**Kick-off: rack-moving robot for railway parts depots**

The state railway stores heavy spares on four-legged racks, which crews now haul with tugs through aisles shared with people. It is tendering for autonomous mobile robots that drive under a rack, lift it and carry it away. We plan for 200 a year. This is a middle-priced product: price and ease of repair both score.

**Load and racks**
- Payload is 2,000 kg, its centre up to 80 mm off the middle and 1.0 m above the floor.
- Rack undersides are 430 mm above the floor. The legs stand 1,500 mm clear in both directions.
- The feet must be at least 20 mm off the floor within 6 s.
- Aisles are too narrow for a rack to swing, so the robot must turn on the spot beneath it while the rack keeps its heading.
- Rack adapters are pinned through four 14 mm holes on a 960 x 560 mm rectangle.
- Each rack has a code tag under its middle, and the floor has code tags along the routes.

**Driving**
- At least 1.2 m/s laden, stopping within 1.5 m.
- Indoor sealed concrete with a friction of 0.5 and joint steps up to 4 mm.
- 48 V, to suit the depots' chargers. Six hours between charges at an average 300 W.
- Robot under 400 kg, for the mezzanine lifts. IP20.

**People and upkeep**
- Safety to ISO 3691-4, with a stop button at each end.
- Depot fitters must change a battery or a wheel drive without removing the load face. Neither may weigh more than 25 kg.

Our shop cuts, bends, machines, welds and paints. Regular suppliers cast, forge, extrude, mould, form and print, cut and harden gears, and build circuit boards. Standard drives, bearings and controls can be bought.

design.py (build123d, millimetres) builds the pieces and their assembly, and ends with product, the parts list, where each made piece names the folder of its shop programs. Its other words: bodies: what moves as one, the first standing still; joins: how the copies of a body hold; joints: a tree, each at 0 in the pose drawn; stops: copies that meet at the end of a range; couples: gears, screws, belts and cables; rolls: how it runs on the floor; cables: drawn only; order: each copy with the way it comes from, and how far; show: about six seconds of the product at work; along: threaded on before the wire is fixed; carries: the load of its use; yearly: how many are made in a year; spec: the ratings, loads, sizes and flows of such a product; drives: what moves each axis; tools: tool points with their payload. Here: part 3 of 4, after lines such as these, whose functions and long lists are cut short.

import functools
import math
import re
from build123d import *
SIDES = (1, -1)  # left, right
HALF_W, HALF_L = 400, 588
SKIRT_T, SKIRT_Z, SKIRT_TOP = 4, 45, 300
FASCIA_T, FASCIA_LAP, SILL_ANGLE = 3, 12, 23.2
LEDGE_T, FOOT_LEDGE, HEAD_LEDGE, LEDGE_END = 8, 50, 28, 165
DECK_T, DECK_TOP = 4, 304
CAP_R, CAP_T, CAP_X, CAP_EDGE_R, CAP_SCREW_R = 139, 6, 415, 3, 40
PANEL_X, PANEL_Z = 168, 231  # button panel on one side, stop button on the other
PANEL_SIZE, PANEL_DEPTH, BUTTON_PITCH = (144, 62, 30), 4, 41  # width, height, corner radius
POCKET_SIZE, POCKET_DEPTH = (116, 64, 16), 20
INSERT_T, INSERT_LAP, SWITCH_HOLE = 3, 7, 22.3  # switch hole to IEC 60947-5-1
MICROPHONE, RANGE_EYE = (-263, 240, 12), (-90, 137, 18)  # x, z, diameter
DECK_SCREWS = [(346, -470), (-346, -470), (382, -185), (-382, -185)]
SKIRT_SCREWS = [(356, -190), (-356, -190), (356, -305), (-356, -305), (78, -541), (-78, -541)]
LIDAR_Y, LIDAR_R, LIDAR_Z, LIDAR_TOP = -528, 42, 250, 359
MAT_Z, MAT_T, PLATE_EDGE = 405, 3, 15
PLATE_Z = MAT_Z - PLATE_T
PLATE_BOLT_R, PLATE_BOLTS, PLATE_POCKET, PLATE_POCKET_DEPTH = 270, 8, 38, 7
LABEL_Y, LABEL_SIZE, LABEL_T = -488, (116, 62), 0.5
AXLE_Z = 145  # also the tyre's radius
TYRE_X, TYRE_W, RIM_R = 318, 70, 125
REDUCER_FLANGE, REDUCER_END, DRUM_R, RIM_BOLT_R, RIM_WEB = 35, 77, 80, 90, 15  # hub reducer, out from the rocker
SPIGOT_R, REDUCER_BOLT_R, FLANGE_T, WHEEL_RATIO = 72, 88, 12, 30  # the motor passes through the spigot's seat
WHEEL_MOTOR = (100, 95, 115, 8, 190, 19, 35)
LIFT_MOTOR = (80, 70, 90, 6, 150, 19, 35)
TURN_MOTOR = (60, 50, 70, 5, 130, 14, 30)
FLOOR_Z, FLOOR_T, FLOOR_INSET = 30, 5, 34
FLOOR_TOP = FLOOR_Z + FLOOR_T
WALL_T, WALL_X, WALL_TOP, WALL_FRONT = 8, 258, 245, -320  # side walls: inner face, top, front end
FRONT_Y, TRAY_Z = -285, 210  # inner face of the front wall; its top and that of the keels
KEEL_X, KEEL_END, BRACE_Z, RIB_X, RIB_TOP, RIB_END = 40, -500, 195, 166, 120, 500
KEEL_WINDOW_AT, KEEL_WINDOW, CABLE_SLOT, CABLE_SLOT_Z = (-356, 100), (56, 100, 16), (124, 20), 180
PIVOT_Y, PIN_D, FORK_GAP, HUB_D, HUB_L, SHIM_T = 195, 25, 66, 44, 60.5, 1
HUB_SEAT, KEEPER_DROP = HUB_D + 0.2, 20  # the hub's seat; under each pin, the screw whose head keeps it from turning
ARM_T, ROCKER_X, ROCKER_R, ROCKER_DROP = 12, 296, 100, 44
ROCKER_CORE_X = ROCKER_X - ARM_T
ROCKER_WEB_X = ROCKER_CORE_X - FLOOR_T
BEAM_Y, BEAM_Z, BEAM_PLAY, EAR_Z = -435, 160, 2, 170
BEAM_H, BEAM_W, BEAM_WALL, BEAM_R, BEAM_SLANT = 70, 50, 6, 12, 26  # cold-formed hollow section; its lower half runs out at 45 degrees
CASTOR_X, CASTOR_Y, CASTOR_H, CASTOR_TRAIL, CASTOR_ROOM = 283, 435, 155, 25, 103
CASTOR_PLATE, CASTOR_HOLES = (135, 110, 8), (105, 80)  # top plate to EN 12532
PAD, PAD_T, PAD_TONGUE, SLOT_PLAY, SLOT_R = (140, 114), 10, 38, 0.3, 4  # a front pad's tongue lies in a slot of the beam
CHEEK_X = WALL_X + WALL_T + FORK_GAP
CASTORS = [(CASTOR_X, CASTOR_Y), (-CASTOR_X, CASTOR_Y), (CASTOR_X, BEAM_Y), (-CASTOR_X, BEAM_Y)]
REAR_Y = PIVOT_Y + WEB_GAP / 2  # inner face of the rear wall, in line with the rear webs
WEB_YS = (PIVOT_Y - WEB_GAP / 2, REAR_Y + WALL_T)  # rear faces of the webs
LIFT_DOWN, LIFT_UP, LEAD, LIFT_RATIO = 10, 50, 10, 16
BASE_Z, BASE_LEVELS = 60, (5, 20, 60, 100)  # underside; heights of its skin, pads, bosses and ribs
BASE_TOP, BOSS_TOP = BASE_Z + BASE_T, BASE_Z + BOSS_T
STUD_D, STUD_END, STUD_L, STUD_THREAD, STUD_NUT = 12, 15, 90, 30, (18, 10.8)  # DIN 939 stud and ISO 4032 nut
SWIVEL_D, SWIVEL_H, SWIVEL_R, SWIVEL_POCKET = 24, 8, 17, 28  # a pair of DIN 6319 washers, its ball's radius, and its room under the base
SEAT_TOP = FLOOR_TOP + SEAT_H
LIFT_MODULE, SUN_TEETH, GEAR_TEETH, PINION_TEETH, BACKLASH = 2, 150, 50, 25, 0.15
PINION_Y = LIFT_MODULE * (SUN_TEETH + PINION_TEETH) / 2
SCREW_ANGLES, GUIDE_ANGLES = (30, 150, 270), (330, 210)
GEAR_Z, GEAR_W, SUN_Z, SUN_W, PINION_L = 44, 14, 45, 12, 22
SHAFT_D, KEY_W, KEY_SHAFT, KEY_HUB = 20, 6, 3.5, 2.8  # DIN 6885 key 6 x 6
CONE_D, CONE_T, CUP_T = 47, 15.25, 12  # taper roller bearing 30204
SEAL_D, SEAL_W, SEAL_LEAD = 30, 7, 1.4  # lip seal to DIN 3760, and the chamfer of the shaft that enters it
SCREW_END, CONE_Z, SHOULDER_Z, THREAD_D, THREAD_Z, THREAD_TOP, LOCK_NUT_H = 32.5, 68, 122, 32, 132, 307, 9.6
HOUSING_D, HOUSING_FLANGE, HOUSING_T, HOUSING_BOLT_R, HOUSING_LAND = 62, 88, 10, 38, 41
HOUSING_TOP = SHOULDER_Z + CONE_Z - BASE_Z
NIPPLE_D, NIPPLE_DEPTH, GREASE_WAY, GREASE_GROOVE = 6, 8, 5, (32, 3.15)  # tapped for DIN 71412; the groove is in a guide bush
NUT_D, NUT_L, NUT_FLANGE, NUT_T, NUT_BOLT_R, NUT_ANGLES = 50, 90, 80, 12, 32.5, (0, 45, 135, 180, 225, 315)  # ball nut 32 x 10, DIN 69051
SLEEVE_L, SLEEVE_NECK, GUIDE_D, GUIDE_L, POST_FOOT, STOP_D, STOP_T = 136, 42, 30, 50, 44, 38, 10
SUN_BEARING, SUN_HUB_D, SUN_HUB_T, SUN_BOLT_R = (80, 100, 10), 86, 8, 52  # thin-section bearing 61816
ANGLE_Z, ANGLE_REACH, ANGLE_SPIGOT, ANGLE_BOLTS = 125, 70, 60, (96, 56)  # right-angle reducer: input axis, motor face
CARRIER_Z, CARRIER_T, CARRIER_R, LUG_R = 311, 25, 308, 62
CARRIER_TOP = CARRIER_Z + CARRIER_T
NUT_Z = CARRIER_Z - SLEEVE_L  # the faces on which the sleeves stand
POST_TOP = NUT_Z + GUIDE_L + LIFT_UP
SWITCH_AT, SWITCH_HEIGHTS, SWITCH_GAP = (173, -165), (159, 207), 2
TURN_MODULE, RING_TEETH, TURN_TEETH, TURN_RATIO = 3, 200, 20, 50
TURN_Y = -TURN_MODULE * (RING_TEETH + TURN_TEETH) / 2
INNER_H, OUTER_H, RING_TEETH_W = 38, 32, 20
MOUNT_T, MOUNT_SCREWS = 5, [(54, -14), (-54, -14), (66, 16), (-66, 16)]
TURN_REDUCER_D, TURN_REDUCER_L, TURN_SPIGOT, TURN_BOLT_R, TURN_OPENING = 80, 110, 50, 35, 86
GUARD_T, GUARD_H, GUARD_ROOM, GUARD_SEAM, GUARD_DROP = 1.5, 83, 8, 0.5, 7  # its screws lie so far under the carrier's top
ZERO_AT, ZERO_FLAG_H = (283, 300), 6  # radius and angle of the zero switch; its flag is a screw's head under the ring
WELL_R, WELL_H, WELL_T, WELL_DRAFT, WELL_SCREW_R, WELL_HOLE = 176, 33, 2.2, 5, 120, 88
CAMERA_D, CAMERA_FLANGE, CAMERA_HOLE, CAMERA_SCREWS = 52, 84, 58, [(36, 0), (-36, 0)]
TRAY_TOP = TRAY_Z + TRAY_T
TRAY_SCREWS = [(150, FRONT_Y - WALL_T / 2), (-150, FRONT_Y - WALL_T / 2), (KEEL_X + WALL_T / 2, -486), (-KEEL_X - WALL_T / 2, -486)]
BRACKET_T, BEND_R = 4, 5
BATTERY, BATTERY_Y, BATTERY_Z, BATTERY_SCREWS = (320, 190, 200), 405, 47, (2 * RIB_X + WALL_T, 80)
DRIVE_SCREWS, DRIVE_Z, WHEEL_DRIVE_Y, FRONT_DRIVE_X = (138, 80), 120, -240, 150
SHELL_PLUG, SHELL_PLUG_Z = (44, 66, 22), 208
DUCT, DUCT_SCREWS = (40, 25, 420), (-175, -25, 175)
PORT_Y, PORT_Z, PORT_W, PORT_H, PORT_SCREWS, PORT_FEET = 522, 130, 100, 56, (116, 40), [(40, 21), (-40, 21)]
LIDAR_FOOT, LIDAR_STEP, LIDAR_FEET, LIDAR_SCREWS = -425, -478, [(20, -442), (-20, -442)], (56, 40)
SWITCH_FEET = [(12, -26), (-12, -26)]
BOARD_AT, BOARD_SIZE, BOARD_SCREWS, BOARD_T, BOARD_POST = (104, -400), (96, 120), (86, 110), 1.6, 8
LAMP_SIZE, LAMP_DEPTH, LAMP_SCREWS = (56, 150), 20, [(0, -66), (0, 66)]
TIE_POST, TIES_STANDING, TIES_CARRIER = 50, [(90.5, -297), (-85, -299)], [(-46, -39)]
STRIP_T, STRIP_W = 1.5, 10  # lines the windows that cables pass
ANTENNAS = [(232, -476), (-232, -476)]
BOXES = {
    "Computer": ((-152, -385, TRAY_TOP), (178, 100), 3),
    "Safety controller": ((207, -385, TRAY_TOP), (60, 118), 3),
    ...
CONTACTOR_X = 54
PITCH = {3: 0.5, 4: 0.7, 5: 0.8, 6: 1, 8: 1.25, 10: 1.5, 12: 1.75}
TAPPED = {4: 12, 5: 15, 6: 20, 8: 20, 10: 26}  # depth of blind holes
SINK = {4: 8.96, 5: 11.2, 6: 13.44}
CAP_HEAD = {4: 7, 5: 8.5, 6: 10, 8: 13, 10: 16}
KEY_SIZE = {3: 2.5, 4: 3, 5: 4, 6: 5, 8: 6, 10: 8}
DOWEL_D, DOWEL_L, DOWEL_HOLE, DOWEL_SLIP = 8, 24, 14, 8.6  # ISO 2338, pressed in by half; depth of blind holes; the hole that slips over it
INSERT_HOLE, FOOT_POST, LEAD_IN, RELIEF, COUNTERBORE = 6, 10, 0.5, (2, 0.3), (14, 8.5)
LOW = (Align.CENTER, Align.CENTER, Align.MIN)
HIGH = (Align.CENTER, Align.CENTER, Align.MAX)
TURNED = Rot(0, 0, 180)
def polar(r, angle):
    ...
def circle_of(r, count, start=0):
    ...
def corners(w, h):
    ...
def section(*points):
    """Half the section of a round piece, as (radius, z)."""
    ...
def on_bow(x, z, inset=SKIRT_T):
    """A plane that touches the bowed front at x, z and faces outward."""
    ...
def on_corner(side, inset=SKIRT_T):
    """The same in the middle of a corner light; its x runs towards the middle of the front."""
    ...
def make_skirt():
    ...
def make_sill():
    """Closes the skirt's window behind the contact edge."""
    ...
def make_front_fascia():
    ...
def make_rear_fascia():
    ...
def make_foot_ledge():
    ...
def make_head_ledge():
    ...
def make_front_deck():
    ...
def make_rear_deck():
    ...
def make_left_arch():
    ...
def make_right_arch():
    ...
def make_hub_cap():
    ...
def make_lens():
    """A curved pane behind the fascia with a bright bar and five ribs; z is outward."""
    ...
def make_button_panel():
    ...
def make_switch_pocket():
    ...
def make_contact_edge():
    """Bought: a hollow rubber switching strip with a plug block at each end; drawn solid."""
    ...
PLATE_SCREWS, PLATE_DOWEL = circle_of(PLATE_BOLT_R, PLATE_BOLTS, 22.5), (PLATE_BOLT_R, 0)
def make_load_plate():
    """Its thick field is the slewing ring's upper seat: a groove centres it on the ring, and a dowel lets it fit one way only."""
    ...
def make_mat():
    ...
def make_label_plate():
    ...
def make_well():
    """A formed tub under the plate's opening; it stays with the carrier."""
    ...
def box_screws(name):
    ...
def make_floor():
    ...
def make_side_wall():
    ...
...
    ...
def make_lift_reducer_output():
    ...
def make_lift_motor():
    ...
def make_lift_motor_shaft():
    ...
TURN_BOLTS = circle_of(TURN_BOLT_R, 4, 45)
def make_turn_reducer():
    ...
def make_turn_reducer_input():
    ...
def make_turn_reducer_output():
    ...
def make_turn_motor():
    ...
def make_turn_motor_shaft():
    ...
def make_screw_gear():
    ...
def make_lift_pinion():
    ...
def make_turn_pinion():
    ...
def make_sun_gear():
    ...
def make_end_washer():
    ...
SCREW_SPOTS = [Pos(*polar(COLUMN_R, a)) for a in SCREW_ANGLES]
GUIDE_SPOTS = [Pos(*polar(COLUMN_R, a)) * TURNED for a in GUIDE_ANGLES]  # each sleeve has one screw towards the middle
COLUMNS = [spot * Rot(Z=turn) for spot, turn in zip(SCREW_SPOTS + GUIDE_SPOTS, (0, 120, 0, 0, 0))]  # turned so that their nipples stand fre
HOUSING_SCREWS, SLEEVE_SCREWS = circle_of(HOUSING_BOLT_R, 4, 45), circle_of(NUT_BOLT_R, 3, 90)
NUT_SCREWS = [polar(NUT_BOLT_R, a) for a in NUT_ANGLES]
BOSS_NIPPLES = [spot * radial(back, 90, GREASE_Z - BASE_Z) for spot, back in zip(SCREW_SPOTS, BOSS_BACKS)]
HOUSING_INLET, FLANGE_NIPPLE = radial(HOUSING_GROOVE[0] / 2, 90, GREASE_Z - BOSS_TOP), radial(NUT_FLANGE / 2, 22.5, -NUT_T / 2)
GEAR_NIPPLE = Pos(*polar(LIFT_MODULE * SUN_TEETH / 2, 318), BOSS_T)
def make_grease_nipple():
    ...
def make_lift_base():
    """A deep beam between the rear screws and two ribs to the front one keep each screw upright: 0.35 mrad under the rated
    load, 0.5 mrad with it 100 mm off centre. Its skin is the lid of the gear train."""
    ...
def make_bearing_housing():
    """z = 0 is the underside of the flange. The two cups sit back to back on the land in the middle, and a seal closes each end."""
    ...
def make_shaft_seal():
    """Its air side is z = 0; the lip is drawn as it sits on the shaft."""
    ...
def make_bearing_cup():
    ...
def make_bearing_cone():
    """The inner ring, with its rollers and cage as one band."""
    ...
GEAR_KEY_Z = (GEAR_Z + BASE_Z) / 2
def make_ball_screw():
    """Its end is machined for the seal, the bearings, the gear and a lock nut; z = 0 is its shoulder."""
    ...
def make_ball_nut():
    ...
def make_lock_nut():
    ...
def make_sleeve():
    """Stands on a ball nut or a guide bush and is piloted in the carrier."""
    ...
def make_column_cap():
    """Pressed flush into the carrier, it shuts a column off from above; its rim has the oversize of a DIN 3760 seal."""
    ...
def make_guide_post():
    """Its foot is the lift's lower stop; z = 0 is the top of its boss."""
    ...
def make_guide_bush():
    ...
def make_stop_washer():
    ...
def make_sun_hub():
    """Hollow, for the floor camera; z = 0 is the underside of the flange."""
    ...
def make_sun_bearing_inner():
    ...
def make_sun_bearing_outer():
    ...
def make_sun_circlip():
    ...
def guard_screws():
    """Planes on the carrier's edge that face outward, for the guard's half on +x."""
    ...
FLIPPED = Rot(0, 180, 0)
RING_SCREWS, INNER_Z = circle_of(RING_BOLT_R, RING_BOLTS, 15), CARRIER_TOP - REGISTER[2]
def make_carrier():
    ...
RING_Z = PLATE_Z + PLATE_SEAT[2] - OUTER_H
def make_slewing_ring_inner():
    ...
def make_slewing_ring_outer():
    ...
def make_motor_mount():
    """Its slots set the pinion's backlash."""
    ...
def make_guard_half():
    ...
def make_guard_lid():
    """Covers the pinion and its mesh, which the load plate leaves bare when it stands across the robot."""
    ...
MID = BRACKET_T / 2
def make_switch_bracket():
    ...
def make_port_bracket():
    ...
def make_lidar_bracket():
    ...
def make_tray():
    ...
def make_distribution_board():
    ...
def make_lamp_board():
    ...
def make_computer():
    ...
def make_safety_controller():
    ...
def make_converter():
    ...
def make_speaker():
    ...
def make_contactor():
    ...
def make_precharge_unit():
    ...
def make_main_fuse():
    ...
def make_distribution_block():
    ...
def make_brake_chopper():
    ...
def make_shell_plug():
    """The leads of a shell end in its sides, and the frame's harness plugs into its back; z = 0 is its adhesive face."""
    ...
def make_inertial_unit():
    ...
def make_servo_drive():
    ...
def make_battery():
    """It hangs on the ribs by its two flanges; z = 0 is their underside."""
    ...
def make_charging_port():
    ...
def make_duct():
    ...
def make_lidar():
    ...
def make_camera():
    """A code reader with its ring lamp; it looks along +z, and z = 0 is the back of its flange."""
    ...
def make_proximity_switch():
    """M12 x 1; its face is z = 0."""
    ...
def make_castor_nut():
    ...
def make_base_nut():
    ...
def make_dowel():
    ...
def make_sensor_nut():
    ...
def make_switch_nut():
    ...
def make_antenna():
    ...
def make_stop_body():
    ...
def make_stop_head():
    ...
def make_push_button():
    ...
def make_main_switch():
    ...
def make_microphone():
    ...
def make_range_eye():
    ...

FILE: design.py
# ---- Standard fasteners: a screw's origin is under its head, or on top of a countersunk one, and its shank points to -z
# Screws are class 10.9 or 12.9. Those in wheels, suspension, lift and turntable take medium threadlocker, and the hub caps' have
# a nylon patch; neither is drawn
SCREWS = {
    "Keeper screw": ("ISO4762", 6, 8),
    "Castor screw": ("ISO4762", 10, 30),
    "Reducer screw": ("ISO4762", 8, 35),
    "Wheel motor screw": ("ISO4762", 8, 20),
    "Rim screw": ("ISO4762", 8, 25),
    "Cap screw": ("ISO10642", 4, 12),
    "Housing screw": ("ISO4762", 6, 25),
    "Nut screw": ("ISO4762", 8, 25),
    "Sleeve screw": ("ISO4762", 8, 30),
    "Post screw": ("ISO4762", 10, 30),
    "Sun hub screw": ("ISO4762", 6, 20),
    "Lift reducer screw": ("ISO4762", 6, 25),
    "Lift motor screw": ("ISO4762", 6, 20),
    "Pinion screw": ("ISO10642", 5, 12),
    "Turn reducer screw": ("ISO10642", 6, 16),
    "Turn motor screw": ("ISO4762", 5, 16),
    "Mount screw": ("ISO7380", 6, 16),
    "Ring screw": ("ISO4762", 8, 30),
    "Zero flag": ("ISO4762", 6, 8),
    "Plate screw": ("ISO7380", 10, 35),
    "Guard screw": ("ISO7380", 4, 10),
    "Well screw": ("ISO7380", 4, 10),
    "Camera screw": ("ISO4762", 4, 12),
    "Bracket screw": ("ISO7380", 5, 10),
    "Battery screw": ("ISO4762", 5, 12),
    "Drive screw": ("ISO4762", 4, 12),
    "Box screw": ("ISO4762", 4, 8),
    "Tray screw": ("ISO4762", 4, 10),
    "Duct screw": ("ISO7380", 4, 8),
    "Port screw": ("ISO4762", 4, 8),
    "Lidar screw": ("ISO4762", 4, 10),
    "Board screw": ("ISO7380", 3, 6),
    "Lamp screw": ("TAPPING", 2.9, 9.5),
    "Skirt screw": ("ISO4762", 5, 14),
    "Deck screw": ("ISO7380", 5, 12),
}


@functools.cache
def standard_screw(norm, d, length):
    r, lead = d / 2, min(0.12 * d, 0.6)
    wide = {"ISO4762": CAP_HEAD.get(d), "ISO7380": 1.75 * d if d > 5 else 1.9 * d, "ISO10642": SINK.get(d), "TAPPING": 1.9 * d}[norm] / 2
    head = {
        "ISO4762": [(r, 0), (wide, 0), (wide, 0.9 * d), (wide - 0.1 * d, d), (0, d)],
        "ISO7380": [(r, 0), (wide, 0), (wide, 0.08 * d), (0.85 * wide, 0.28 * d), (0.45 * wide, 0.55 * d), (0, 0.55 * d)],
        "ISO10642": [(r, r - wide), (wide, 0), (0, 0)],
        "TAPPING": [(r, 0), (wide, 0), (wide, 0.48 * d), (0.65 * wide, 0.83 * d), (0, 0.83 * d)],
    }[norm]
    with BuildPart() as screw:
        revolve(section((0, -length), (r - lead, -length), (r, lead - length), *head), Axis.Z)
        with BuildSketch(Plane.XY.offset(head[-1][1])):
            RegularPolygon((KEY_SIZE[d] if norm == "ISO4762" else 0.6 * d) / 2, 6, major_radius=False)
        extrude(amount=-0.45 * d, mode=Mode.SUBTRACT)
    return screw.part


def standoff(d, flats, length, stud):
    pitch = PITCH[d]
    with BuildPart() as post:
        Cylinder(0.59 * flats, length, align=LOW)
        chamfer(post.edges().filter_by(GeomType.CIRCLE), 0.08 * flats)
        with BuildSketch():
            RegularPolygon(flats / 2, 6, major_radius=False, rotation=30)
        extrude(amount=length, mode=Mode.INTERSECT)
        with Locations((0, 0, length)):
            Hole(d / 2, min(length - 2, 10))
        Cylinder(d / 2 - 0.65 * pitch, 1.5 * pitch, align=HIGH)  # undercut
        with Locations((0, 0, -1.5 * pitch)):
            Cylinder(d / 2, stud - 1.5 * pitch, align=HIGH)
        chamfer(post.edges().group_by(Axis.Z)[0], 0.6 * pitch)
    return post.part


def make_cap_post():
    return standoff(4, 7, CAP_X - ROCKER_X - ARM_T - REDUCER_END, 8)


def make_foot_post():
    return standoff(5, 8, FOOT_POST, 6)


def make_board_post():
    return standoff(3, 5.5, BOARD_POST, 6)


def make_tie_post():
    return standoff(4, 7, TIE_POST, 6)


def edge_strip(window):
    with BuildPart() as strip:
        with BuildSketch():
            add(window)
            offset(amount=-STRIP_T, mode=Mode.SUBTRACT)
        extrude(amount=STRIP_W / 2, both=True)
    return strip.part


def make_keel_strip():
    return edge_strip(RectangleRounded(*KEEL_WINDOW))


def make_slot_strip():
    return edge_strip(SlotOverall(*CABLE_SLOT))


def make_insert():
    with BuildPart() as insert:
        Cylinder(INSERT_HOLE / 2, LEDGE_T, align=HIGH)
        Hole(2.5)
    return insert.part


# ---- Where every copy stands
def axle(side, x):
    """On the wheels' axis, x from the middle; z points outward and y up."""
    return Plane((side * x, 0, AXLE_Z), x_dir=(0, side, 0), z_dir=(side, 0, 0)).location


def lengthwise(x, thick):
    """A plate on either side of the robot, with its inner face x from the middle."""
    return [Plane.YZ.offset(x).location, Plane.YZ.offset(-x - thick).location]


def crosswise(y):
    """A plate across the robot, with its rear face at y."""
    return Plane.XZ.offset(-y).location


def on(bases, places, z=0, flip=False):
    """Each of the places (x, y) on each of the bases, z above it, upside down if flip."""
    return [base * Location((x, y, z), (180 * flip, 0, 0)) for base in bases for x, y in places]


def up(bases, z, flip=False):
    return on(bases, [(0, 0)], z, flip)


HERE, ENDS = [Location()], [Location(), TURNED]
MOTOR_X, REDUCER_X = ROCKER_X, ROCKER_X + ARM_T
PIVOTS = [axle(side, CHEEK_X - FORK_GAP / 2) * Pos(side * PIVOT_Y) for side in SIDES] + [Pos(Z=BEAM_Z) * crosswise(BEAM_Y)]
PADS = on(HERE, CASTORS, CASTOR_H)
WHEEL_MOTORS, REDUCERS = [axle(side, MOTOR_X) for side in SIDES], [axle(side, REDUCER_X) for side in SIDES]
SCREW_TURNS = [spot * Rot(Z=a + 180 / GEAR_TEETH) for spot, a in zip(SCREW_SPOTS, SCREW_ANGLES)]  # a gap of each gear faces a tooth of the sun
LIFT_REDUCER = Pos(0, PINION_Y, BASE_TOP)
LIFT_OUTPUT = LIFT_REDUCER * Rot(Z=90) * Rot(X=180)
TURN_REDUCER = Pos(0, TURN_Y, CARRIER_TOP)
TURN_OUTPUT = TURN_REDUCER * Rot(Z=180 / TURN_TEETH)
TURN_MOTOR_AT = TURN_REDUCER * Pos(Z=-TURN_REDUCER_L) * TURNED
GUARDS = [Pos(Z=CARRIER_TOP - GUARD_DROP) * half for half in (Location(), FLIPPED)]
CAMERAS = [Pos(Z=BASE_TOP + SUN_HUB_T + 4) * Rot(X=180), Pos(Z=CARRIER_TOP)]
SERVOS = [axle(side, WALL_X + WALL_T) * Pos(side * WHEEL_DRIVE_Y, DRIVE_Z - AXLE_Z) for side in SIDES]
SERVOS += [crosswise(FRONT_Y - WALL_T) * Pos(side * FRONT_DRIVE_X, DRIVE_Z) * turn for side, turn in ((-1, TURNED), (1, Location()))]
SWITCH_BRACKET = Pos(*SWITCH_AT, BASE_TOP)
STROKE_SWITCHES = [Location((*SWITCH_AT, z), (-90, 0, 0)) for z in SWITCH_HEIGHTS]
ZERO_SWITCH = Pos(*polar(*ZERO_AT), RING_Z - ZERO_FLAG_H - SWITCH_GAP)
PORT = Plane((0, PORT_Y, PORT_Z), x_dir=(-1, 0, 0), z_dir=(0, 1, 0)).location
DUCTS = on(HERE, [(side * (WALL_X + WALL_T / 2), 0) for side in SIDES], WALL_TOP)
LIGHTS = [end * on_corner(side).location for end in ENDS for side in SIDES]
PANEL = on_bow(-PANEL_X, PANEL_Z).location
POCKETS = [on_bow(PANEL_X, PANEL_Z).location, TURNED * on_bow(PANEL_X, PANEL_Z).location, TURNED * on_bow(-PANEL_X, PANEL_Z).location]
BUTTONS = on([PANEL], [(k * BUTTON_PITCH, 0) for k in (-1, 0, 1)], -PANEL_DEPTH)
BOARD_POSTS = on([Pos(*BOARD_AT)], corners(*BOARD_SCREWS), TRAY_TOP)
SWIVELS = on(HERE, BASE_STUDS, SEAT_TOP) + on(HERE, BASE_STUDS, BOSS_TOP)
CAP_POSTS = on(REDUCERS, circle_of(CAP_SCREW_R, 3), REDUCER_END)

AT = {
    "Floor": up(HERE, FLOOR_Z),
    "Side wall": lengthwise(WALL_X, WALL_T),
    "Front wall": [crosswise(FRONT_Y)],
    "Rear wall": [crosswise(REAR_Y + WALL_T)],
    "Rocker cheek": lengthwise(CHEEK_X, WALL_T),
    "Keel": lengthwise(KEEL_X, WALL_T),
    "Keel brace": [Pos(KEEL_X + WALL_T, FRONT_Y - WALL_T, BRACE_Z), Pos(-KEEL_X - WALL_T, FRONT_Y - WALL_T, BRACE_Z + FLOOR_T) * FLIPPED],
    "Beam cheek": [crosswise(BEAM_Y + FORK_GAP / 2 + WALL_T), crosswise(BEAM_Y - FORK_GAP / 2)],
    "Battery rib": lengthwise(RIB_X, WALL_T),
    "Seat bar": up(SEATS, FLOOR_TOP),
    "Cheek web": [place for y in WEB_YS for place in (crosswise(y), TURNED * crosswise(WALL_T - y))],
    "Floor plug": up(SCREW_SPOTS, FLOOR_Z),
    "Foam ring": up(HERE, FLOOR_TOP),
    "Dowel": on(HERE, [PLATE_DOWEL], RING_Z + OUTER_H - DOWEL_L / 2),
    "Stop rail": lengthwise(ROCKER_X, ARM_T),
    "Rocker": lengthwise(ROCKER_X, ARM_T),
    "Rocker core": lengthwise(ROCKER_CORE_X, ARM_T),
    "Rocker web": lengthwise(ROCKER_WEB_X, FLOOR_T),
    "Castor beam": [crosswise(BEAM_Y + BEAM_W / 2)],
    "Castor pad": PADS[:2],
    "Beam pad": [PADS[2], PADS[3] * TURNED],
    "Pivot hub": PIVOTS,
    "Pivot bush": [place for pivot in PIVOTS for place in (pivot * Pos(Z=HUB_L / 2), pivot * Rot(X=180) * Pos(Z=HUB_L / 2))],
    "Pivot shim": [pivot * Pos(Z=z) for pivot in PIVOTS for z in (FORK_GAP / 2 - SHIM_T, -FORK_GAP / 2)] + up(PIVOTS, -FORK_GAP / 2 - WALL_T - SHIM_T),
    "Pivot pin": up(PIVOTS, FORK_GAP / 2 + WALL_T),
    "Keeper screw": on(PIVOTS, [(0, -KEEPER_DROP)], FORK_GAP / 2 + WALL_T),
    "Pin circlip": up(PIVOTS, FORK_GAP / 2 + WALL_T - PIN_GRIP - 1.25),
    "Castor plate": PADS,
    "Castor fork": PADS,
    "Castor wheels": PADS,
    "Castor screw": on(PADS, corners(*CASTOR_HOLES), PAD_T),
    "Castor nut": on(PADS, corners(*CASTOR_HOLES), -CASTOR_PLATE[2], True),
    "Hub reducer": REDUCERS,
    "Hub reducer input": WHEEL_MOTORS,
    "Hub reducer output": REDUCERS,
    "Reducer screw": on(REDUCERS, REDUCER_SCREWS, FLANGE_T),
    "Wheel motor": WHEEL_MOTORS,
    "Wheel motor shaft": WHEEL_MOTORS,
    "Wheel motor screw": on(WHEEL_MOTORS, circle_of(WHEEL_MOTOR[2] / 2, 4, 45), -MOTOR_FLANGE, True),
    "Rim": [axle(side, TYRE_X) for side in SIDES],
    "Tyre": [axle(side, TYRE_X) for side in SIDES],
    "Rim screw": on(REDUCERS, circle_of(RIM_BOLT_R, 8), REDUCER_FLANGE + RIM_WEB),
    "Cap post": CAP_POSTS,
    "Hub cap": [axle(side, CAP_X) for side in SIDES],
    "Cap screw": on([axle(side, CAP_X) for side in SIDES], circle_of(CAP_SCREW_R, 3), CAP_T),
    "Lift base": up(HERE, BASE_Z),
    "Base stud": SWIVELS[:3],
    "Seat washer": SWIVELS,
    "Ball washer": SWIVELS,
    "Base nut": up(SWIVELS[3:], SWIVEL_H),
    "Bearing housing": up(SCREW_SPOTS, BOSS_TOP),
    "Housing screw": on(SCREW_SPOTS, HOUSING_SCREWS, BOSS_TOP + HOUSING_T),

    "Bearing cup": (CONES := up(SCREW_SPOTS, SHOULDER_Z - CONE_T) + up(SCREW_SPOTS, CONE_Z + CONE_T, True)),
    "Bearing cone": CONES,
    "Shaft seal": up(SCREW_SPOTS, HOUSING_TOP - SEAL_W) + up(SCREW_SPOTS, BASE_Z),  # the upper lips face outward and let spent grease out
    "Grease nipple": [Pos(Z=BASE_Z) * place for place in BOSS_NIPPLES + [GEAR_NIPPLE]] + [spot * FLANGE_NIPPLE for spot in up(COLUMNS, NUT_Z)],
    "Ball screw": up(SCREW_TURNS, SHOULDER_Z),
    "Ball nut": up(COLUMNS[:3], NUT_Z),
    "Gear key": up(SCREW_TURNS, GEAR_KEY_Z),
    "Screw gear": up(SCREW_TURNS, GEAR_Z),
    "Lock nut": up(SCREW_TURNS, GEAR_Z - LOCK_NUT_H),
    "Sleeve": up(COLUMNS, NUT_Z),
    "Nut screw": on(COLUMNS, NUT_SCREWS, NUT_Z - NUT_T, True),
    "Sleeve screw": on(COLUMNS, SLEEVE_SCREWS, CARRIER_TOP - COUNTERBORE[1]),
    "Column cap": up(COLUMNS, CARRIER_TOP),
    "Guide post": up(GUIDE_SPOTS, BOSS_TOP),
    "Guide bush": up(COLUMNS[3:], NUT_Z),
    "Stop washer": up(GUIDE_SPOTS, BASE_Z, True) + up(GUIDE_SPOTS, POST_TOP),
    "Post screw": up(GUIDE_SPOTS, BASE_Z - STOP_T, True) + up(GUIDE_SPOTS, POST_TOP + STOP_T),
    "Sun hub": up(HERE, BASE_TOP),
    "Sun hub screw": on(HERE, circle_of(SUN_BOLT_R, 4, 45), BASE_TOP + SUN_HUB_T),
    "Sun bearing inner": up(HERE, SUN_Z),
    "Sun bearing outer": up(HERE, SUN_Z),
    "Sun gear": up([Rot(Z=SCREW_ANGLES[0])], SUN_Z),
    "Sun circlip": up(HERE, SUN_Z - 2.5, False),
    "Lift reducer": [LIFT_REDUCER],
    "Lift reducer input": [LIFT_REDUCER * ANGLE_MOTOR],
    "Lift reducer output": [LIFT_OUTPUT],
    "Lift reducer screw": on([LIFT_REDUCER], corners(*ANGLE_BOLTS), 10),
    "Lift motor": [LIFT_REDUCER * ANGLE_MOTOR],
    "Lift motor shaft": [LIFT_REDUCER * ANGLE_MOTOR],
    "Lift motor screw": on([LIFT_REDUCER * ANGLE_MOTOR], circle_of(LIFT_MOTOR[2] / 2, 4, 45), -MOTOR_FLANGE, True),
    "Lift pinion": [Pos(0, PINION_Y, GEAR_Z) * Rot(Z=90)],
    "Pinion key": [LIFT_OUTPUT * Pos(Z=LIFT_SHOULDER + 10.5), TURN_OUTPUT * Pos(Z=TURN_SHOULDER + 10.5)],
    "End washer": (PINION_ENDS := [LIFT_OUTPUT * Pos(Z=LIFT_SHOULDER + PINION_L), TURN_OUTPUT * Pos(Z=TURN_SHOULDER + PINION_L)]),
    "Pinion screw": up(PINION_ENDS, 3.5),
    "Carrier": up(HERE, CARRIER_Z),
    "Slewing ring inner": up(HERE, INNER_Z),
    "Slewing ring outer": up(HERE, RING_Z),
    "Ring screw": on(HERE, RING_SCREWS, CARRIER_Z + COUNTERBORE[1], True),
    "Zero flag": on(HERE, [polar(*ZERO_AT)], RING_Z, True),
    "Motor mount": [TURN_REDUCER],
    "Mount screw": on([TURN_REDUCER], MOUNT_SCREWS, MOUNT_T),
    "Turn reducer": [TURN_REDUCER],
    "Turn reducer input": [TURN_MOTOR_AT],
    "Turn reducer output": [TURN_OUTPUT],
    "Turn reducer screw": on([TURN_REDUCER], TURN_BOLTS, MOUNT_T),
    "Turn motor": [TURN_MOTOR_AT],
    "Turn motor shaft": [TURN_MOTOR_AT],
    "Turn motor screw": on([TURN_MOTOR_AT], circle_of(TURN_MOTOR[2] / 2, 4, 45), -MOTOR_FLANGE, True),
    "Turn pinion": up([TURN_OUTPUT], TURN_SHOULDER),
    "Guard half": GUARDS,
    "Guard lid": up(GUARDS[:1], GUARD_H / 2),
    "Guard screw": [guard * spot * Pos(Z=GUARD_T) for guard in GUARDS for spot in guard_screws()],
    "Well": up(HERE, CARRIER_TOP),
    "Well screw": on(HERE, circle_of(WELL_SCREW_R, 3, 30), CARRIER_TOP + WELL_T),
    "Camera": CAMERAS,
    "Camera screw": on(HERE, CAMERA_SCREWS, BASE_TOP + SUN_HUB_T + 4) + on(HERE, CAMERA_SCREWS, CARRIER_TOP + 4),
    "Load plate": up(HERE, PLATE_Z),
    "Mat": up(HERE, MAT_Z),
    "Label plate": [Pos(0, LABEL_Y, MAT_Z)],
    "Plate screw": on(HERE, PLATE_SCREWS, MAT_Z - PLATE_POCKET_DEPTH),
    "Switch bracket": [SWITCH_BRACKET],
    "Port bracket": [Pos(0, PORT_Y, FLOOR_TOP)],
    "Lidar bracket": up(HERE, TRAY_TOP),
    "Bracket screw": on([SWITCH_BRACKET], SWITCH_FEET, BRACKET_T) + on([Pos(Y=PORT_Y)], PORT_FEET, FLOOR_TOP + BRACKET_T),
    "Proximity switch": up(STROKE_SWITCHES, GUIDE_SPOTS[0].position.Y - NUT_FLANGE / 2 - SWITCH_GAP - SWITCH_AT[1]) + [ZERO_SWITCH],
    "Sensor nut": up(STROKE_SWITCHES, MID) + up(STROKE_SWITCHES, -MID, True) + on(HERE, [polar(*ZERO_AT)], CARRIER_Z, True) + on(HERE, ANTENNAS, TRAY_Z, True),
    "Charging port": [PORT],
    "Port screw": on([PORT], corners(*PORT_SCREWS), 4),
    "Battery": [Pos(0, BATTERY_Y, RIB_TOP)],
    "Battery screw": on([Pos(Y=BATTERY_Y)], corners(*BATTERY_SCREWS), RIB_TOP + 3),
    "Servo drive": SERVOS,
    "Drive screw": on(SERVOS, corners(*DRIVE_SCREWS), 4),
    **{name: [Pos(at)] for name, (at, pitch, foot) in BOXES.items()},
    "Contactor": on([Pos(BOXES["Contactor"][0])], [(side * CONTACTOR_X, 0) for side in SIDES]),
    "Box screw": [Pos(x, y, at[2] + foot) for name, (at, pitch, foot) in BOXES.items() for x, y in box_screws(name)] + on(HERE, LIDAR_FEET, TRAY_TOP + BRACKET_T),
    "Duct": DUCTS,
    "Duct screw": on(DUCTS, [(0, y) for y in DUCT_SCREWS], 2),
    "Tray": up(HERE, TRAY_Z),
    "Tray screw": on(HERE, TRAY_SCREWS, TRAY_TOP),
    "Tie post": on(HERE, TIES_STANDING, TRAY_TOP) + on(HERE, TIES_CARRIER, CARRIER_Z, True),
    "Keel strip": on(lengthwise(KEEL_X, WALL_T), [KEEL_WINDOW_AT], WALL_T / 2),
    "Slot strip": on([crosswise(FRONT_Y)], [(side * FRONT_DRIVE_X, CABLE_SLOT_Z) for side in SIDES], WALL_T / 2),
    "Board post": BOARD_POSTS,
    "Distribution board": [Pos(*BOARD_AT, TRAY_TOP + BOARD_POST)],
    "Board screw": up(BOARD_POSTS, BOARD_POST + BOARD_T),
    "Antenna": on(HERE, ANTENNAS, TRAY_TOP),
    "Lidar": [Pos(0, LIDAR_Y, LIDAR_Z)],
    "Lidar screw": on([Pos(Y=LIDAR_Y)], corners(*LIDAR_SCREWS), LIDAR_Z - BRACKET_T, True),
    "Skirt": ENDS,
    "Sill": ENDS,
    "Front fascia": HERE,
    "Rear fascia": [TURNED],
    "Foot ledge": up(ENDS, SKIRT_Z),
    "Head ledge": up(ENDS, SKIRT_TOP - LEDGE_T),
    "Left arch": [end * axle(1, HALF_W) for end in ENDS],
    "Right arch": [end * axle(-1, HALF_W) for end in ENDS],
    "Contact edge": ENDS,
    "Insert": on(ENDS, DECK_SCREWS, SKIRT_TOP),
    "Foot post": on(ENDS, SKIRT_SCREWS, FLOOR_TOP),
    "Skirt screw": on(ENDS, SKIRT_SCREWS, SKIRT_Z + LEDGE_T),
    "Lens": LIGHTS,
    "Lamp board": up(LIGHTS, -LAMP_DEPTH - BOARD_T),
    "Lamp screw": on(LIGHTS, LAMP_SCREWS, -LAMP_DEPTH - BOARD_T, True),
    "Button panel": [PANEL],
    "Switch pocket": POCKETS,
    "Push button": BUTTONS,
    "Stop body": up(POCKETS[:2], -POCKET_DEPTH),
    "Stop head": up(POCKETS[:2], -POCKET_DEPTH),
    "Main switch": up(POCKETS[2:], -POCKET_DEPTH),
    "Switch nut": up(POCKETS, -POCKET_DEPTH - INSERT_T, True) + up(BUTTONS, -INSERT_T, True),
    "Microphone": [on_bow(*MICROPHONE[:2]).location],
    "Range eye": [on_bow(*RANGE_EYE[:2]).location],
    "Shell plug": [end * on_bow(0, SHELL_PLUG_Z, SKIRT_T + FASCIA_T + 0.15).location for end in ENDS],
    "Front deck": HERE,
    "Rear deck": [TURNED],
    "Deck screw": on(ENDS, DECK_SCREWS, DECK_TOP),
}


def placed(name, piece=None):
    """All copies of a piece; a screw is taken from its table."""
    piece = piece or standard_screw(*SCREWS[name])
    return [place * piece for place in AT[name]]


if __name__ == "__main__":
    assembly = Compound(children=[
        *placed("Floor", make_floor()),  # Floor
        *placed("Side wall", make_side_wall()),  # Side wall
        *placed("Front wall", make_front_wall()),  # Front wall
        *placed("Rear wall", make_rear_wall()),  # Rear wall
        *placed("Rocker cheek", make_rocker_cheek()),  # Rocker cheek
        *placed("Keel", make_keel()),  # Keel
        *placed("Keel brace", make_keel_brace()),  # Keel brace
        *placed("Beam cheek", make_beam_cheek()),  # Beam cheek
        *placed("Battery rib", make_battery_rib()),  # Battery rib
        *placed("Seat bar", make_seat_bar()),  # Seat bar
        *placed("Cheek web", make_cheek_web()),  # Cheek web
        *placed("Stop rail", make_stop_rail()),  # Stop rail
        *placed("Floor plug", make_floor_plug()),  # Floor plug
        *placed("Foam ring", make_foam_ring()),  # Foam ring
        *placed("Dowel", make_dowel()),  # Dowel
        *placed("Rocker", make_rocker()),  # Rocker
        *placed("Rocker core", make_rocker_core()),  # Rocker core
        *placed("Rocker web", make_rocker_web()),  # Rocker web
        *placed("Castor beam", make_castor_beam()),  # Castor beam
        *placed("Castor pad", make_castor_pad()),  # Castor pad
        *placed("Beam pad", make_beam_pad()),  # Beam pad
        *placed("Pivot hub", make_pivot_hub()),  # Pivot hub
        *placed("Pivot bush", make_pivot_bush()),  # Pivot bush
        *placed("Pivot shim", make_pivot_shim()),  # Pivot shim
        *placed("Pivot pin", make_pivot_pin()),  # Pivot pin
        *placed("Pin circlip", make_pin_circlip()),  # Pin circlip
        *placed("Castor plate", make_castor_plate()),  # Castor plate
        *placed("Castor fork", make_castor_fork()),  # Castor fork
        *placed("Castor wheels", make_castor_wheels()),  # Castor wheels
        *placed("Castor nut", make_castor_nut()),  # Castor nut
        *placed("Keeper screw"),  # Keeper screw
        *placed("Castor screw"),  # Castor screw
        *placed("Hub reducer", make_hub_reducer()),  # Hub reducer
        *placed("Hub reducer input", make_hub_reducer_input()),  # Hub reducer input
        *placed("Hub reducer output", make_hub_reducer_output()),  # Hub reducer output
        *placed("Reducer screw"),  # Reducer screw
        *placed("Wheel motor", make_wheel_motor()),  # Wheel motor
        *placed("Wheel motor shaft", make_wheel_motor_shaft()),  # Wheel motor shaft
        *placed("Wheel motor screw"),  # Wheel motor screw
        *placed("Rim", make_rim()),  # Rim
        *placed("Tyre", make_tyre()),  # Tyre
        *placed("Rim screw"),  # Rim screw
        *placed("Cap post", make_cap_post()),  # Cap post
        *placed("Hub cap", make_hub_cap()),  # Hub cap
        *placed("Cap screw"),  # Cap screw
        *placed("Lift base", make_lift_base()),  # Lift base
        *placed("Base stud", make_base_stud()),  # Base stud
        *placed("Seat washer", make_seat_washer()),  # Seat washer
        *placed("Ball washer", make_ball_washer()),  # Ball washer
        *placed("Base nut", make_base_nut()),  # Base nut
        *placed("Bearing housing", make_bearing_housing()),  # Bearing housing
        *placed("Housing screw"),  # Housing screw
        *placed("Bearing cup", make_bearing_cup()),  # Bearing cup
        *placed("Bearing cone", make_bearing_cone()),  # Bearing cone
        *placed("Shaft seal", make_shaft_seal()),  # Shaft seal
        *placed("Grease nipple", make_grease_nipple()),  # Grease nipple
        *placed("Ball screw", make_ball_screw()),  # Ball screw
        *placed("Ball nut", make_ball_nut()),  # Ball nut
        *placed("Gear key", make_gear_key()),  # Gear key
        *placed("Screw gear", make_screw_gear()),  # Screw gear
        *placed("Lock nut", make_lock_nut()),  # Lock nut
        *placed("Sleeve", make_sleeve()),  # Sleeve
        *placed("Nut screw"),  # Nut screw
        *placed("Sleeve screw"),  # Sleeve screw
        *placed("Column cap", make_column_cap()),  # Column cap
        *placed("Guide post", make_guide_post()),  # Guide post
        *placed("Guide bush", make_guide_bush()),  # Guide bush
        *placed("Stop washer", make_stop_washer()),  # Stop washer
        *placed("Post screw"),  # Post screw
        *placed("Sun hub", make_sun_hub()),  # Sun hub
        *placed("Sun hub screw"),  # Sun hub screw
        *placed("Sun bearing inner", make_sun_bearing_inner()),  # Sun bearing inner
        *placed("Sun bearing outer", make_sun_bearing_outer()),  # Sun bearing outer
        *placed("Sun gear", make_sun_gear()),  # Sun gear
        *placed("Sun circlip", make_sun_circlip()),  # Sun circlip
        *placed("Lift reducer", make_lift_reducer()),  # Lift reducer
        *placed("Lift reducer input", make_lift_reducer_input()),  # Lift reducer input
        *placed("Lift reducer output", make_lift_reducer_output()),  # Lift reducer output
        *placed("Lift reducer screw"),  # Lift reducer screw
        *placed("Lift motor", make_lift_motor()),  # Lift motor
        *placed("Lift motor shaft", make_lift_motor_shaft()),  # Lift motor shaft
        *placed("Lift motor screw"),  # Lift motor screw
        *placed("Lift pinion", make_lift_pinion()),  # Lift pinion
        *placed("Pinion key", make_pinion_key()),  # Pinion key
        *placed("End washer", make_end_washer()),  # End washer
        *placed("Pinion screw"),  # Pinion screw
        *placed("Carrier", make_carrier()),  # Carrier
        *placed("Slewing ring inner", make_slewing_ring_inner()),  # Slewing ring inner
        *placed("Slewing ring outer", make_slewing_ring_outer()),  # Slewing ring outer
        *placed("Ring screw"),  # Ring screw
        *placed("Zero flag"),  # Zero flag
        *placed("Motor mount", make_motor_mount()),  # Motor mount
        *placed("Mount screw"),  # Mount screw
        *placed("Turn reducer", make_turn_reducer()),  # Turn reducer
        *placed("Turn reducer input", make_turn_reducer_input()),  # Turn reducer input
        *placed("Turn reducer output", make_turn_reducer_output()),  # Turn reducer output
        *placed("Turn reducer screw"),  # Turn reducer screw
        *placed("Turn motor", make_turn_motor()),  # Turn motor
        *placed("Turn motor shaft", make_turn_motor_shaft()),  # Turn motor shaft
        *placed("Turn motor screw"),  # Turn motor screw
        *placed("Turn pinion", make_turn_pinion()),  # Turn pinion
        *placed("Guard half", make_guard_half()),  # Guard half
        *placed("Guard lid", make_guard_lid()),  # Guard lid
        *placed("Guard screw"),  # Guard screw
        *placed("Well", make_well()),  # Well
        *placed("Well screw"),  # Well screw
        *placed("Camera", make_camera()),  # Camera
        *placed("Camera screw"),  # Camera screw
        *placed("Load plate", make_load_plate()),  # Load plate
        *placed("Mat", make_mat()),  # Mat
        *placed("Label plate", make_label_plate()),  # Label plate
        *placed("Plate screw"),  # Plate screw
        *placed("Switch bracket", make_switch_bracket()),  # Switch bracket
        *placed("Port bracket", make_port_bracket()),  # Port bracket
        *placed("Lidar bracket", make_lidar_bracket()),  # Lidar bracket
        *placed("Bracket screw"),  # Bracket screw
        *placed("Proximity switch", make_proximity_switch()),  # Proximity switch
        *placed("Sensor nut", make_sensor_nut()),  # Sensor nut
        *placed("Charging port", make_charging_port()),  # Charging port
        *placed("Port screw"),  # Port screw
        *placed("Battery", make_battery()),  # Battery
        *placed("Battery screw"),  # Battery screw
        *placed("Servo drive", make_servo_drive()),  # Servo drive
        *placed("Drive screw"),  # Drive screw
        *placed("Computer", make_computer()),  # Computer
        *placed("Safety controller", make_safety_controller()),  # Safety controller
        *placed("Converter", make_converter()),  # Converter
        *placed("Speaker", make_speaker()),  # Speaker
        *placed("Contactor", make_contactor()),  # Contactor
        *placed("Precharge unit", make_precharge_unit()),  # Precharge unit
        *placed("Main fuse", make_main_fuse()),  # Main fuse
        *placed("Distribution block", make_distribution_block()),  # Distribution block
        *placed("Brake chopper", make_brake_chopper()),  # Brake chopper
        *placed("Inertial unit", make_inertial_unit()),  # Inertial unit
        *placed("Box screw"),  # Box screw
        *placed("Duct", make_duct()),  # Duct
        *placed("Duct screw"),  # Duct screw
        *placed("Tray", make_tray()),  # Tray
        *placed("Tray screw"),  # Tray screw
        *placed("Tie post", make_tie_post()),  # Tie post
        *placed("Keel strip", make_keel_strip()),  # Keel strip
        *placed("Slot strip", make_slot_strip()),  # Slot strip
        *placed("Board post", make_board_post()),  # Board post
        *placed("Distribution board", make_distribution_board()),  # Distribution board
        *placed("Board screw"),  # Board screw
        *placed("Antenna", make_antenna()),  # Antenna
        *placed("Lidar", make_lidar()),  # Lidar
        *placed("Lidar screw"),  # Lidar screw
        *placed("Skirt", make_skirt()),  # Skirt
        *placed("Sill", make_sill()),  # Sill
        *placed("Front fascia", make_front_fascia()),  # Front fascia
        *placed("Rear fascia", make_rear_fascia()),  # Rear fascia
        *placed("Foot ledge", make_foot_ledge()),  # Foot ledge
        *placed("Head ledge", make_head_ledge()),  # Head ledge
        *placed("Left arch", make_left_arch()),  # Left arch
        *placed("Right arch", make_right_arch()),  # Right arch
        *placed("Contact edge", make_contact_edge()),  # Contact edge
        *placed("Insert", make_insert()),  # Insert
        *placed("Foot post", make_foot_post()),  # Foot post
        *placed("Skirt screw"),  # Skirt screw
        *placed("Lens", make_lens()),  # Lens
        *placed("Lamp board", make_lamp_board()),  # Lamp board
        *placed("Lamp screw"),  # Lamp screw
        *placed("Button panel", make_button_panel()),  # Button panel
        *placed("Switch pocket", make_switch_pocket()),  # Switch pocket
        *placed("Push button", make_push_button()),  # Push button
        *placed("Stop body", make_stop_body()),  # Stop body
        *placed("Stop head", make_stop_head()),  # Stop head
        *placed("Main switch", make_main_switch()),  # Main switch
        *placed("Switch nut", make_switch_nut()),  # Switch nut
        *placed("Microphone", make_microphone()),  # Microphone
        *placed("Range eye", make_range_eye()),  # Range eye
        *placed("Shell plug", make_shell_plug()),  # Shell plug
        *placed("Front deck", make_front_deck()),  # Front deck
        *placed("Rear deck", make_rear_deck()),  # Rear deck
        *placed("Deck screw"),  # Deck screw
    ])


# ---- The product
def c(name, *numbers):
    """Copies of a piece by their numbers, or all of them."""
    return [f"{name}-{k}" for k in numbers or range(1, len(AT[name]) + 1)]


def lot(name, size, *numbers):
    """Copies that come in sets of a size, by the numbers of their sets."""
    return [f"{name}-{(n - 1) * size + k}" for n in numbers for k in range(1, size + 1)]


def every(*names):
    return [copy for name in names for copy in c(name)]


def nth(n, *names):
    return [f"{name}-{n}" for name in names]


def place_of(copy):
    name, _, number = copy.rpartition("-")
    return AT[name][int(number) - 1]


def rounded(vector):
    return [round(v, 4) + 0 for v in vector]


def made(name, material, finish, **more):
    return {name: {"folder": name.lower().replace(" ", "_"), "material": material, "finish": finish, **more}}


def bought(name, sold_as, material, finish, grams, *threads, **more):
    return {name: {"bought": sold_as, "material": material, "finish": finish, "grams": grams, **({"threads": [t for group in threads for t in group]} if threads else {}), **more}}


def thread(d, places, start, end, male=False, pitch=None, frame=Location()):
    return [{"male": male, "d": d, "pitch": pitch or PITCH[d], "from": rounded((frame * Pos(x, y, start)).position), "to": rounded((frame * Pos(x, y, end)).position)} for x, y in places]


def motor_threads(size, frame):
    return thread(size[3], circle_of(size[2] / 2, 4, 45), 0, 2 * size[3], frame=frame)


def post_threads(d, length, stud):
    return thread(d, CENTRE, -1.5 * PITCH[d], -stud, True) + thread(d, CENTRE, length, length - min(length - 2, 10))


CENTRE = [(0, 0)]
STEEL, ALLOY, SHELL, ALUMINIUM = "structural steel S355", "alloy steel 42CrMo4", "ABS V0", "aluminium 6061-T6"
FRAME_PAINT, BLACK, GREY, DARK = "#34373b paint", "#1c1d1f paint", "#707274 paint", "#3c3f41 paint"
FRAME = ("Floor", "Side wall", "Front wall", "Rear wall", "Rocker cheek", "Keel", "Keel brace", "Beam cheek", "Battery rib", "Cheek web", "Stop rail")
CASTOR = "twin-wheel swivel castor for AGVs, 125 x 40 Vulkollan, plate 135 x 110, 1100 kg"
WHEEL_SERVO = "servo motor 48 V 1500 W, 3000 rpm, 4.8 N m, with 4.5 N m brake for stops of 1.5 kJ and safe absolute encoder"
LIFT_SERVO = "servo motor 48 V 750 W, 3000 rpm, 2.4 N m, with 3.2 N m brake and safe absolute encoder"
TURN_SERVO = "servo motor 48 V 400 W, 3000 rpm, 1.27 N m, with 1.3 N m brake and safe absolute encoder"
HUB_REDUCER = f"planetary hub reducer {WHEEL_RATIO}:1, 300 N m, 1200 kg wheel load, sealed"
ANGLE_REDUCER = f"right-angle planetary reducer size 80, {LIFT_RATIO}:1, 100 N m"
INLINE_REDUCER = f"planetary reducer size 80, {TURN_RATIO}:1, 120 N m, 20 mm keyed shaft for 3 kN radial"
SWIVEL = "spherical washer with conical seat, DIN 6319 C and D, for M12"
BALL_SCREW = f"ball screw and nut 32 x 10, thread {THREAD_TOP - THREAD_Z} long, end machined, 47.1 kN"
SLEWING_RING = "four-point slewing ring bearing 468 x 606 x 43, sealed, 200 outer teeth module 3"
TAPER_BEARING, THIN_BEARING = "taper roller bearing 30204, 20 x 47 x 15.25", "thin section bearing 80 x 100 x 10, radial, sealed, clearance C3, 12.7 kN"
STOP_BUTTON = "emergency stop button 22 mm, 50 mm head, twist release, 2 NC"

PIECES = {
    **{k: v for name in (*FRAME, "Rocker", "Rocker core", "Rocker web", "Castor beam", "Castor pad", "Beam pad", "Pivot hub") for k, v in made(name, STEEL, FRAME_PAINT).items()},
    **made("Seat bar", "mild steel S235", FRAME_PAINT),
    **made("Pivot pin", ALLOY, "blackened steel"),
    **made("Rim", ALUMINIUM, "aluminium"),
    **made("Tyre", "rubber PU", "#2a2a2c rubber"),  # 95 Shore A, bonded to the primed rim
    **made("Hub cap", SHELL, "#323436 paint"),
    **{k: v for name in ("Lift base", "Bearing housing", "Sleeve", "Sun hub") for k, v in made(name, ALUMINIUM, "aluminium").items()},
    **made("Carrier", ALUMINIUM, "black anodised aluminium", threads=thread(12, [polar(*ZERO_AT)], CARRIER_T, 0, pitch=1)),
    **{k: v for name in ("Screw gear", "Sun gear", "Lift pinion", "Turn pinion", "Guide post") for k, v in made(name, ALLOY, "steel").items()},
    **made("Guide bush", "phosphor bronze", "bronze"),
    **made("Stop washer", "steel C45", "zinc steel"),
    **{k: v for name in ("Motor mount", "Switch bracket", "Port bracket", "Lidar bracket", "Tray") for k, v in made(name, "mild steel S235", "zinc steel").items()},
    **{k: v for name in ("Guard half", "Guard lid") for k, v in made(name, "aluminium 5052-H32", BLACK).items()},
    **made("Well", SHELL, "#18191a plastic"),
    **made("Load plate", ALUMINIUM, BLACK),
    **made("Mat", "rubber NBR", "#2c2e31 rubber"),
    **made("Label plate", "aluminium 5052-H32", "#303236 paint"),
    **{k: v for name in ("Skirt", "Sill", "Left arch", "Right arch") for k, v in made(name, SHELL, GREY).items()},
    **{k: v for name in ("Front fascia", "Rear fascia") for k, v in made(name, SHELL, DARK).items()},
    **{k: v for name in ("Foot ledge", "Head ledge") for k, v in made(name, SHELL, "dark grey plastic").items()},
    **{k: v for name in ("Front deck", "Rear deck") for k, v in made(name, SHELL, "#5e6062 paint").items()},
    **made("Lens", "PC", "#1e9bff plastic"),
    **made("Button panel", "PA12", "#2e3032 plastic"),
    **made("Switch pocket", SHELL, "#1f2022 plastic"),
    **made("Distribution board", "FR4", "green"),
    **made("Lamp board", "FR4", "white"),
    **bought("Pivot bush", "flanged composite bush 25 x 28 x 21.5, flange 35", "mild steel strip with sintered bronze and PTFE lining", "tin-plated steel", 25),
    **bought("Pivot shim", "shim ring 25 x 35 x 1, steel, DIN 988", "steel strip, cold rolled", "steel", 3.7),
    **bought("Shaft seal", "rotary shaft seal 30 x 47 x 7, type A, nbr", "rubber", "black rubber", 15.8),
    **bought("Grease nipple", "grease nipple M6, DIN 71412 A, straight", "zinc steel", "zinc steel", 3.1, thread(NIPPLE_D, CENTRE, -5.5, 0, True)),
    **bought("Floor plug", "snap-in hole plug 50 for 5 mm plate", "LDPE", "black plastic", 5),
    **bought("Column cap", "sealing end cap 47 x 10 for a bore, nbr on a steel cup", "rubber NBR", "black rubber", 20),
    **bought("Base stud", f"stud DIN 939 M{STUD_D} x {STUD_L}, 8.8", "steel", "blackened steel", 85,
             thread(STUD_D, CENTRE, 0, -STUD_END, True), thread(STUD_D, CENTRE, STUD_L - STUD_THREAD, STUD_L, True)),
    **bought("Seat washer", SWIVEL, "hardened steel", "blackened steel", 9),
    **bought("Ball washer", SWIVEL, "hardened steel", "blackened steel", 7),
    **bought("Foam ring", "self-adhesive foam ring 60 x 76 x 3", "foam", "black foam", 0.7),
    **bought("Pin circlip", "shaft circlip DIN 471 25 x 1.2, groove 23.9 x 1.3", "spring steel", "blackened spring steel", 1.8, flexible=True),
    **bought("Sun circlip", "shaft circlip DIN 471 80 x 2.5, groove 76.5 x 2.65", "spring steel", "blackened spring steel", 28, flexible=True),
    **bought("Castor plate", CASTOR, "steel", "zinc steel", 1400),
    **bought("Castor fork", CASTOR, "steel", "zinc steel", 1100),
    **bought("Castor wheels", CASTOR, "polyurethane on aluminium", "#2a2a2c rubber", 2000),
    **bought("Wheel motor", WHEEL_SERVO, "aluminium", "black paint", 4750),
    **bought("Wheel motor shaft", WHEEL_SERVO, "steel", "steel", 340),
    **bought("Lift motor", LIFT_SERVO, "aluminium", "black paint", 2900),
    **bought("Lift motor shaft", LIFT_SERVO, "steel", "steel", 285),
    **bought("Turn motor", TURN_SERVO, "aluminium", "black paint", 1500),
    **bought("Turn motor shaft", TURN_SERVO, "steel", "steel", 135),
    **bought("Hub reducer", HUB_REDUCER, "steel", "blackened steel", 4800, motor_threads(WHEEL_MOTOR, Pos(Z=-ARM_T))),
    **bought("Hub reducer input", HUB_REDUCER, "steel", "steel", 250),
    **bought("Hub reducer output", HUB_REDUCER, "steel", "blackened steel", 4200,
             thread(8, circle_of(RIM_BOLT_R, 8), REDUCER_FLANGE, OUTPUT_BACK), thread(4, circle_of(CAP_SCREW_R, 3), REDUCER_END, REDUCER_END - 11)),

    **bought("Lift reducer", ANGLE_REDUCER, "aluminium", "aluminium", 3700, motor_threads(LIFT_MOTOR, ANGLE_MOTOR)),
    **bought("Lift reducer input", ANGLE_REDUCER, "steel", "steel", 230),
    **bought("Lift reducer output", ANGLE_REDUCER, "steel", "steel", 600, thread(5, CENTRE, LIFT_SHOULDER + PINION_L - 0.5, LIFT_SHOULDER + PINION_L - 14.5)),
    **bought("Turn reducer", INLINE_REDUCER, "aluminium", "aluminium", 2200, thread(6, TURN_BOLTS, 0, -14), motor_threads(TURN_MOTOR, Pos(Z=-TURN_REDUCER_L))),
    **bought("Turn reducer input", INLINE_REDUCER, "steel", "steel", 120),
    **bought("Turn reducer output", INLINE_REDUCER, "steel", "steel", 250, thread(5, CENTRE, TURN_SHOULDER + PINION_L - 0.5, TURN_SHOULDER + PINION_L - 14.5)),
    **bought("Gear key", "parallel key DIN6885 A 6 x 6 x 14, steel C45", "steel C45", "bright steel", 3.6),
    **bought("Pinion key", "parallel key DIN6885 A 6 x 6 x 20, steel C45", "steel C45", "bright steel", 5.3),
    **bought("End washer", "countersunk shaft end washer 28 for M5", "steel", "blackened steel", 15),
    **bought("Bearing cup", TAPER_BEARING, "bearing steel 100Cr6", "ground steel", 40),
    **bought("Bearing cone", TAPER_BEARING, "bearing steel 100Cr6", "ground steel", 80),
    **bought("Sun bearing inner", THIN_BEARING, "bearing steel", "ground steel", 72),
    **bought("Sun bearing outer", THIN_BEARING, "bearing steel", "ground steel", 80),
    **bought("Ball screw", BALL_SCREW, "bearing steel", "bright steel", 1300, thread(SHAFT_D, CENTRE, SCREW_END - SHOULDER_Z, GEAR_Z + 0.5 - SHOULDER_Z, True, 1)),
    **bought("Ball nut", BALL_SCREW, "bearing steel", "grey steel", 935, thread(NIPPLE_D, CENTRE, 0, -NIPPLE_DEPTH, frame=FLANGE_NIPPLE)),
    **bought("Lock nut", "self-locking shaft nut GUK, M20 x 1, 32 x 9.6, with nylon ring", "steel", "zinc steel", 30, thread(SHAFT_D, CENTRE, LOCK_NUT_H, 0, pitch=1)),
    **bought("Slewing ring inner", SLEWING_RING, "alloy steel 42CrMo4", "blackened steel", 11000, thread(8, RING_SCREWS, 0, TAPPED[8])),
    **bought("Slewing ring outer", SLEWING_RING, "alloy steel 42CrMo4", "blackened steel", 16600,
             thread(10, PLATE_SCREWS, OUTER_H, OUTER_H - 20), thread(6, [polar(*ZERO_AT)], 0, 13)),
    **bought("Battery", "LiFePO4 battery 48 V 40 Ah, 125 A, 200 A for 30 s, with BMS protection, fuse, contactor and thermistor, CAN", "steel", "#24466e paint", 22000),
    **bought("Charging port", "docking charge port 60 V 60 A with CAN pins and docking sensor", "PBT", "black plastic", 420),
    **bought("Servo drive", "servo drive 48 V, 40 A rated, 100 A peak, CANopen, STO and SS1, 24 V logic and brake supply, brake release input", "aluminium", "black anodised aluminium", 620),
    **bought("Computer", "passively cooled navigation computer 24 V 35 W with CAN, Ethernet, I/O and wireless", "aluminium", "grey anodised aluminium", 1300),
    **bought("Safety controller", "safety controller 24 V 8 W, 20 inputs, 16 outputs, with speed monitor for 4 encoders", "PC", "yellow plastic", 330),
    **bought("Converter", "DC-DC converter 48 V to 24 V 200 W with two fused outputs", "aluminium", "aluminium", 600),
    **bought("Speaker", "enclosed loudspeaker 8 ohm 5 W", "ABS", "black plastic", 170),
    **bought("Contactor", "sealed DC contactor 200 A with mirror contact, coil 24 V 2 W", "PBT", "black plastic", 400),
    **bought("Precharge unit", "precharge unit 60 V: relay with 24 V coil and resistor 33 ohm 50 W", "aluminium", "aluminium", 140),
    **bought("Main fuse", "fuse holder 58 V with a 125 A bolt-down fuse and a 10 A blade fuse", "PBT", "red plastic", 90),
    **bought("Distribution block", "two-pole distribution block 250 A with 58 V bolt-down fuses of 60, 60, 50, 30 and 20 A", "PA6", "grey plastic", 380),
    **bought("Brake chopper", "shunt regulator for 48 V, on at 57 V, with 1 ohm resistor for 4 kJ a stop and thermal cut-out", "aluminium", "aluminium", 380),
    **bought("Shell plug", "self-adhesive junction box with a keyed 24-way plug, 24 V 5 A", "PA6", "black plastic", 70),
    **bought("Inertial unit", "inertial measuring unit 24 V 1 W, CAN", "aluminium", "orange paint", 70),
    **bought("Lidar", "safety lidar 270 degrees, 8 switched fields, 24 V 5 W", "PC", "#232426 plastic", 480, thread(4, corners(*LIDAR_SCREWS), 0, 10)),
    **bought("Camera", "code reading camera with ring lamp 24 V 4 W", "aluminium", "black paint", 220),
    **bought("Proximity switch", "inductive proximity sensor M12 x 1, flush, 4 mm on all metals, 24 V", "brass", "nickel", 28, thread(12, CENTRE, 0, -42, True, 1)),
    **bought("Sensor nut", "panel nut M12 x 1, 17 across flats", "brass", "nickel", 4, thread(12, CENTRE, 0, 4, pitch=1)),
    **bought("Switch nut", "panel nut M22 x 1, 26 across flats", "brass", "nickel", 6, thread(22, CENTRE, 0, 4, pitch=1)),
    **bought("Antenna", "dome antenna 2.4 and 5 GHz, M12 stud", "ABS", "black plastic", 40, thread(12, CENTRE, 0, -12, True, 1)),
    **bought("Duct", "slotted cable duct 40 x 25, 420 long", "PVC", "grey plastic", 120),
    **bought("Contact edge", "safety contact edge 26 x 16, self-adhesive, with end plugs, 24 V", "rubber EPDM", "#1e1f21 rubber", 420),
    **bought("Stop body", STOP_BUTTON, "PA6", "black plastic", 45, thread(22, CENTRE, 0, -16, True, 1)),
    **bought("Stop head", STOP_BUTTON, "PA6", "#e01b1b plastic", 20),
    **bought("Push button", "panel push button 22 mm, momentary, flush, 5 A, lit 24 V", "stainless steel 304", "#6a6d70 paint", 34, thread(22, CENTRE, 0, -16, True, 1)),
    **bought("Main switch", "selector switch 22 mm, 2 positions, 60 V 10 A", "PA6", "black plastic", 55, thread(22, CENTRE, 0, -16, True, 1)),
    **bought("Microphone", "panel microphone capsule 12 mm", "ABS", "black plastic", 3),
    **bought("Range eye", "ultrasonic safety sensor 18 mm, 2.5 m, 35 degree beam, two safe outputs and a range output, 24 V", "ABS", "#2a2c2e plastic", 12),
    **bought("Cap post", "male-female hexagon standoff M4 x 30 + 8, 7 across flats, steel", "steel", "zinc steel", 9, post_threads(4, 30, 8)),
    **bought("Foot post", "male-female hexagon standoff M5 x 10 + 6, 8 across flats, steel", "steel", "zinc steel", 4, post_threads(5, FOOT_POST, 6)),
    **bought("Board post", "male-female hexagon standoff M3 x 8 + 6, 5.5 across flats, brass", "brass", "brass", 1.8, post_threads(3, BOARD_POST, 6)),
    **bought("Tie post", "male-female hexagon standoff M4 x 50 + 6, 7 across flats, steel", "steel", "zinc steel", 15, post_threads(4, TIE_POST, 6)),
    **bought("Keel strip", "self-adhesive edge strip 10 x 1.5, 280 long", "rubber EPDM", "black rubber", 5),
    **bought("Slot strip", "self-adhesive edge strip 10 x 1.5, 265 long", "rubber EPDM", "black rubber", 5),
    "Insert": {"bought": "INSERT M5x8"},
    "Castor nut": {"bought": "ISO4032 M10"},
    "Base nut": {"bought": f"ISO4032 M{STUD_D}"},
    "Dowel": {"bought": f"ISO2338 {DOWEL_D}x{DOWEL_L}"},
    **{name: {"bought": f"{norm} {'M' * (norm != 'TAPPING')}{d}x{length}", "finish": "blackened steel"} for name, (norm, d, length) in SCREWS.items()},
}

BODIES = {"frame": c("Floor")}
JOINTS, COUPLES = [], []


def hinge(name, on, copies, place, axis=None, **more):
    """A body and the hinge that it turns on: about the z axis of a place, unless an axis is given."""
    BODIES[name] = copies
    JOINTS.append({"name": name, "type": "hinge", "on": on, "moves": name, "at": rounded(place.position), "axis": axis or rounded(place.z_axis.direction), **more})


X_AXIS, Z_AXIS = [1, 0, 0], [0, 0, 1]
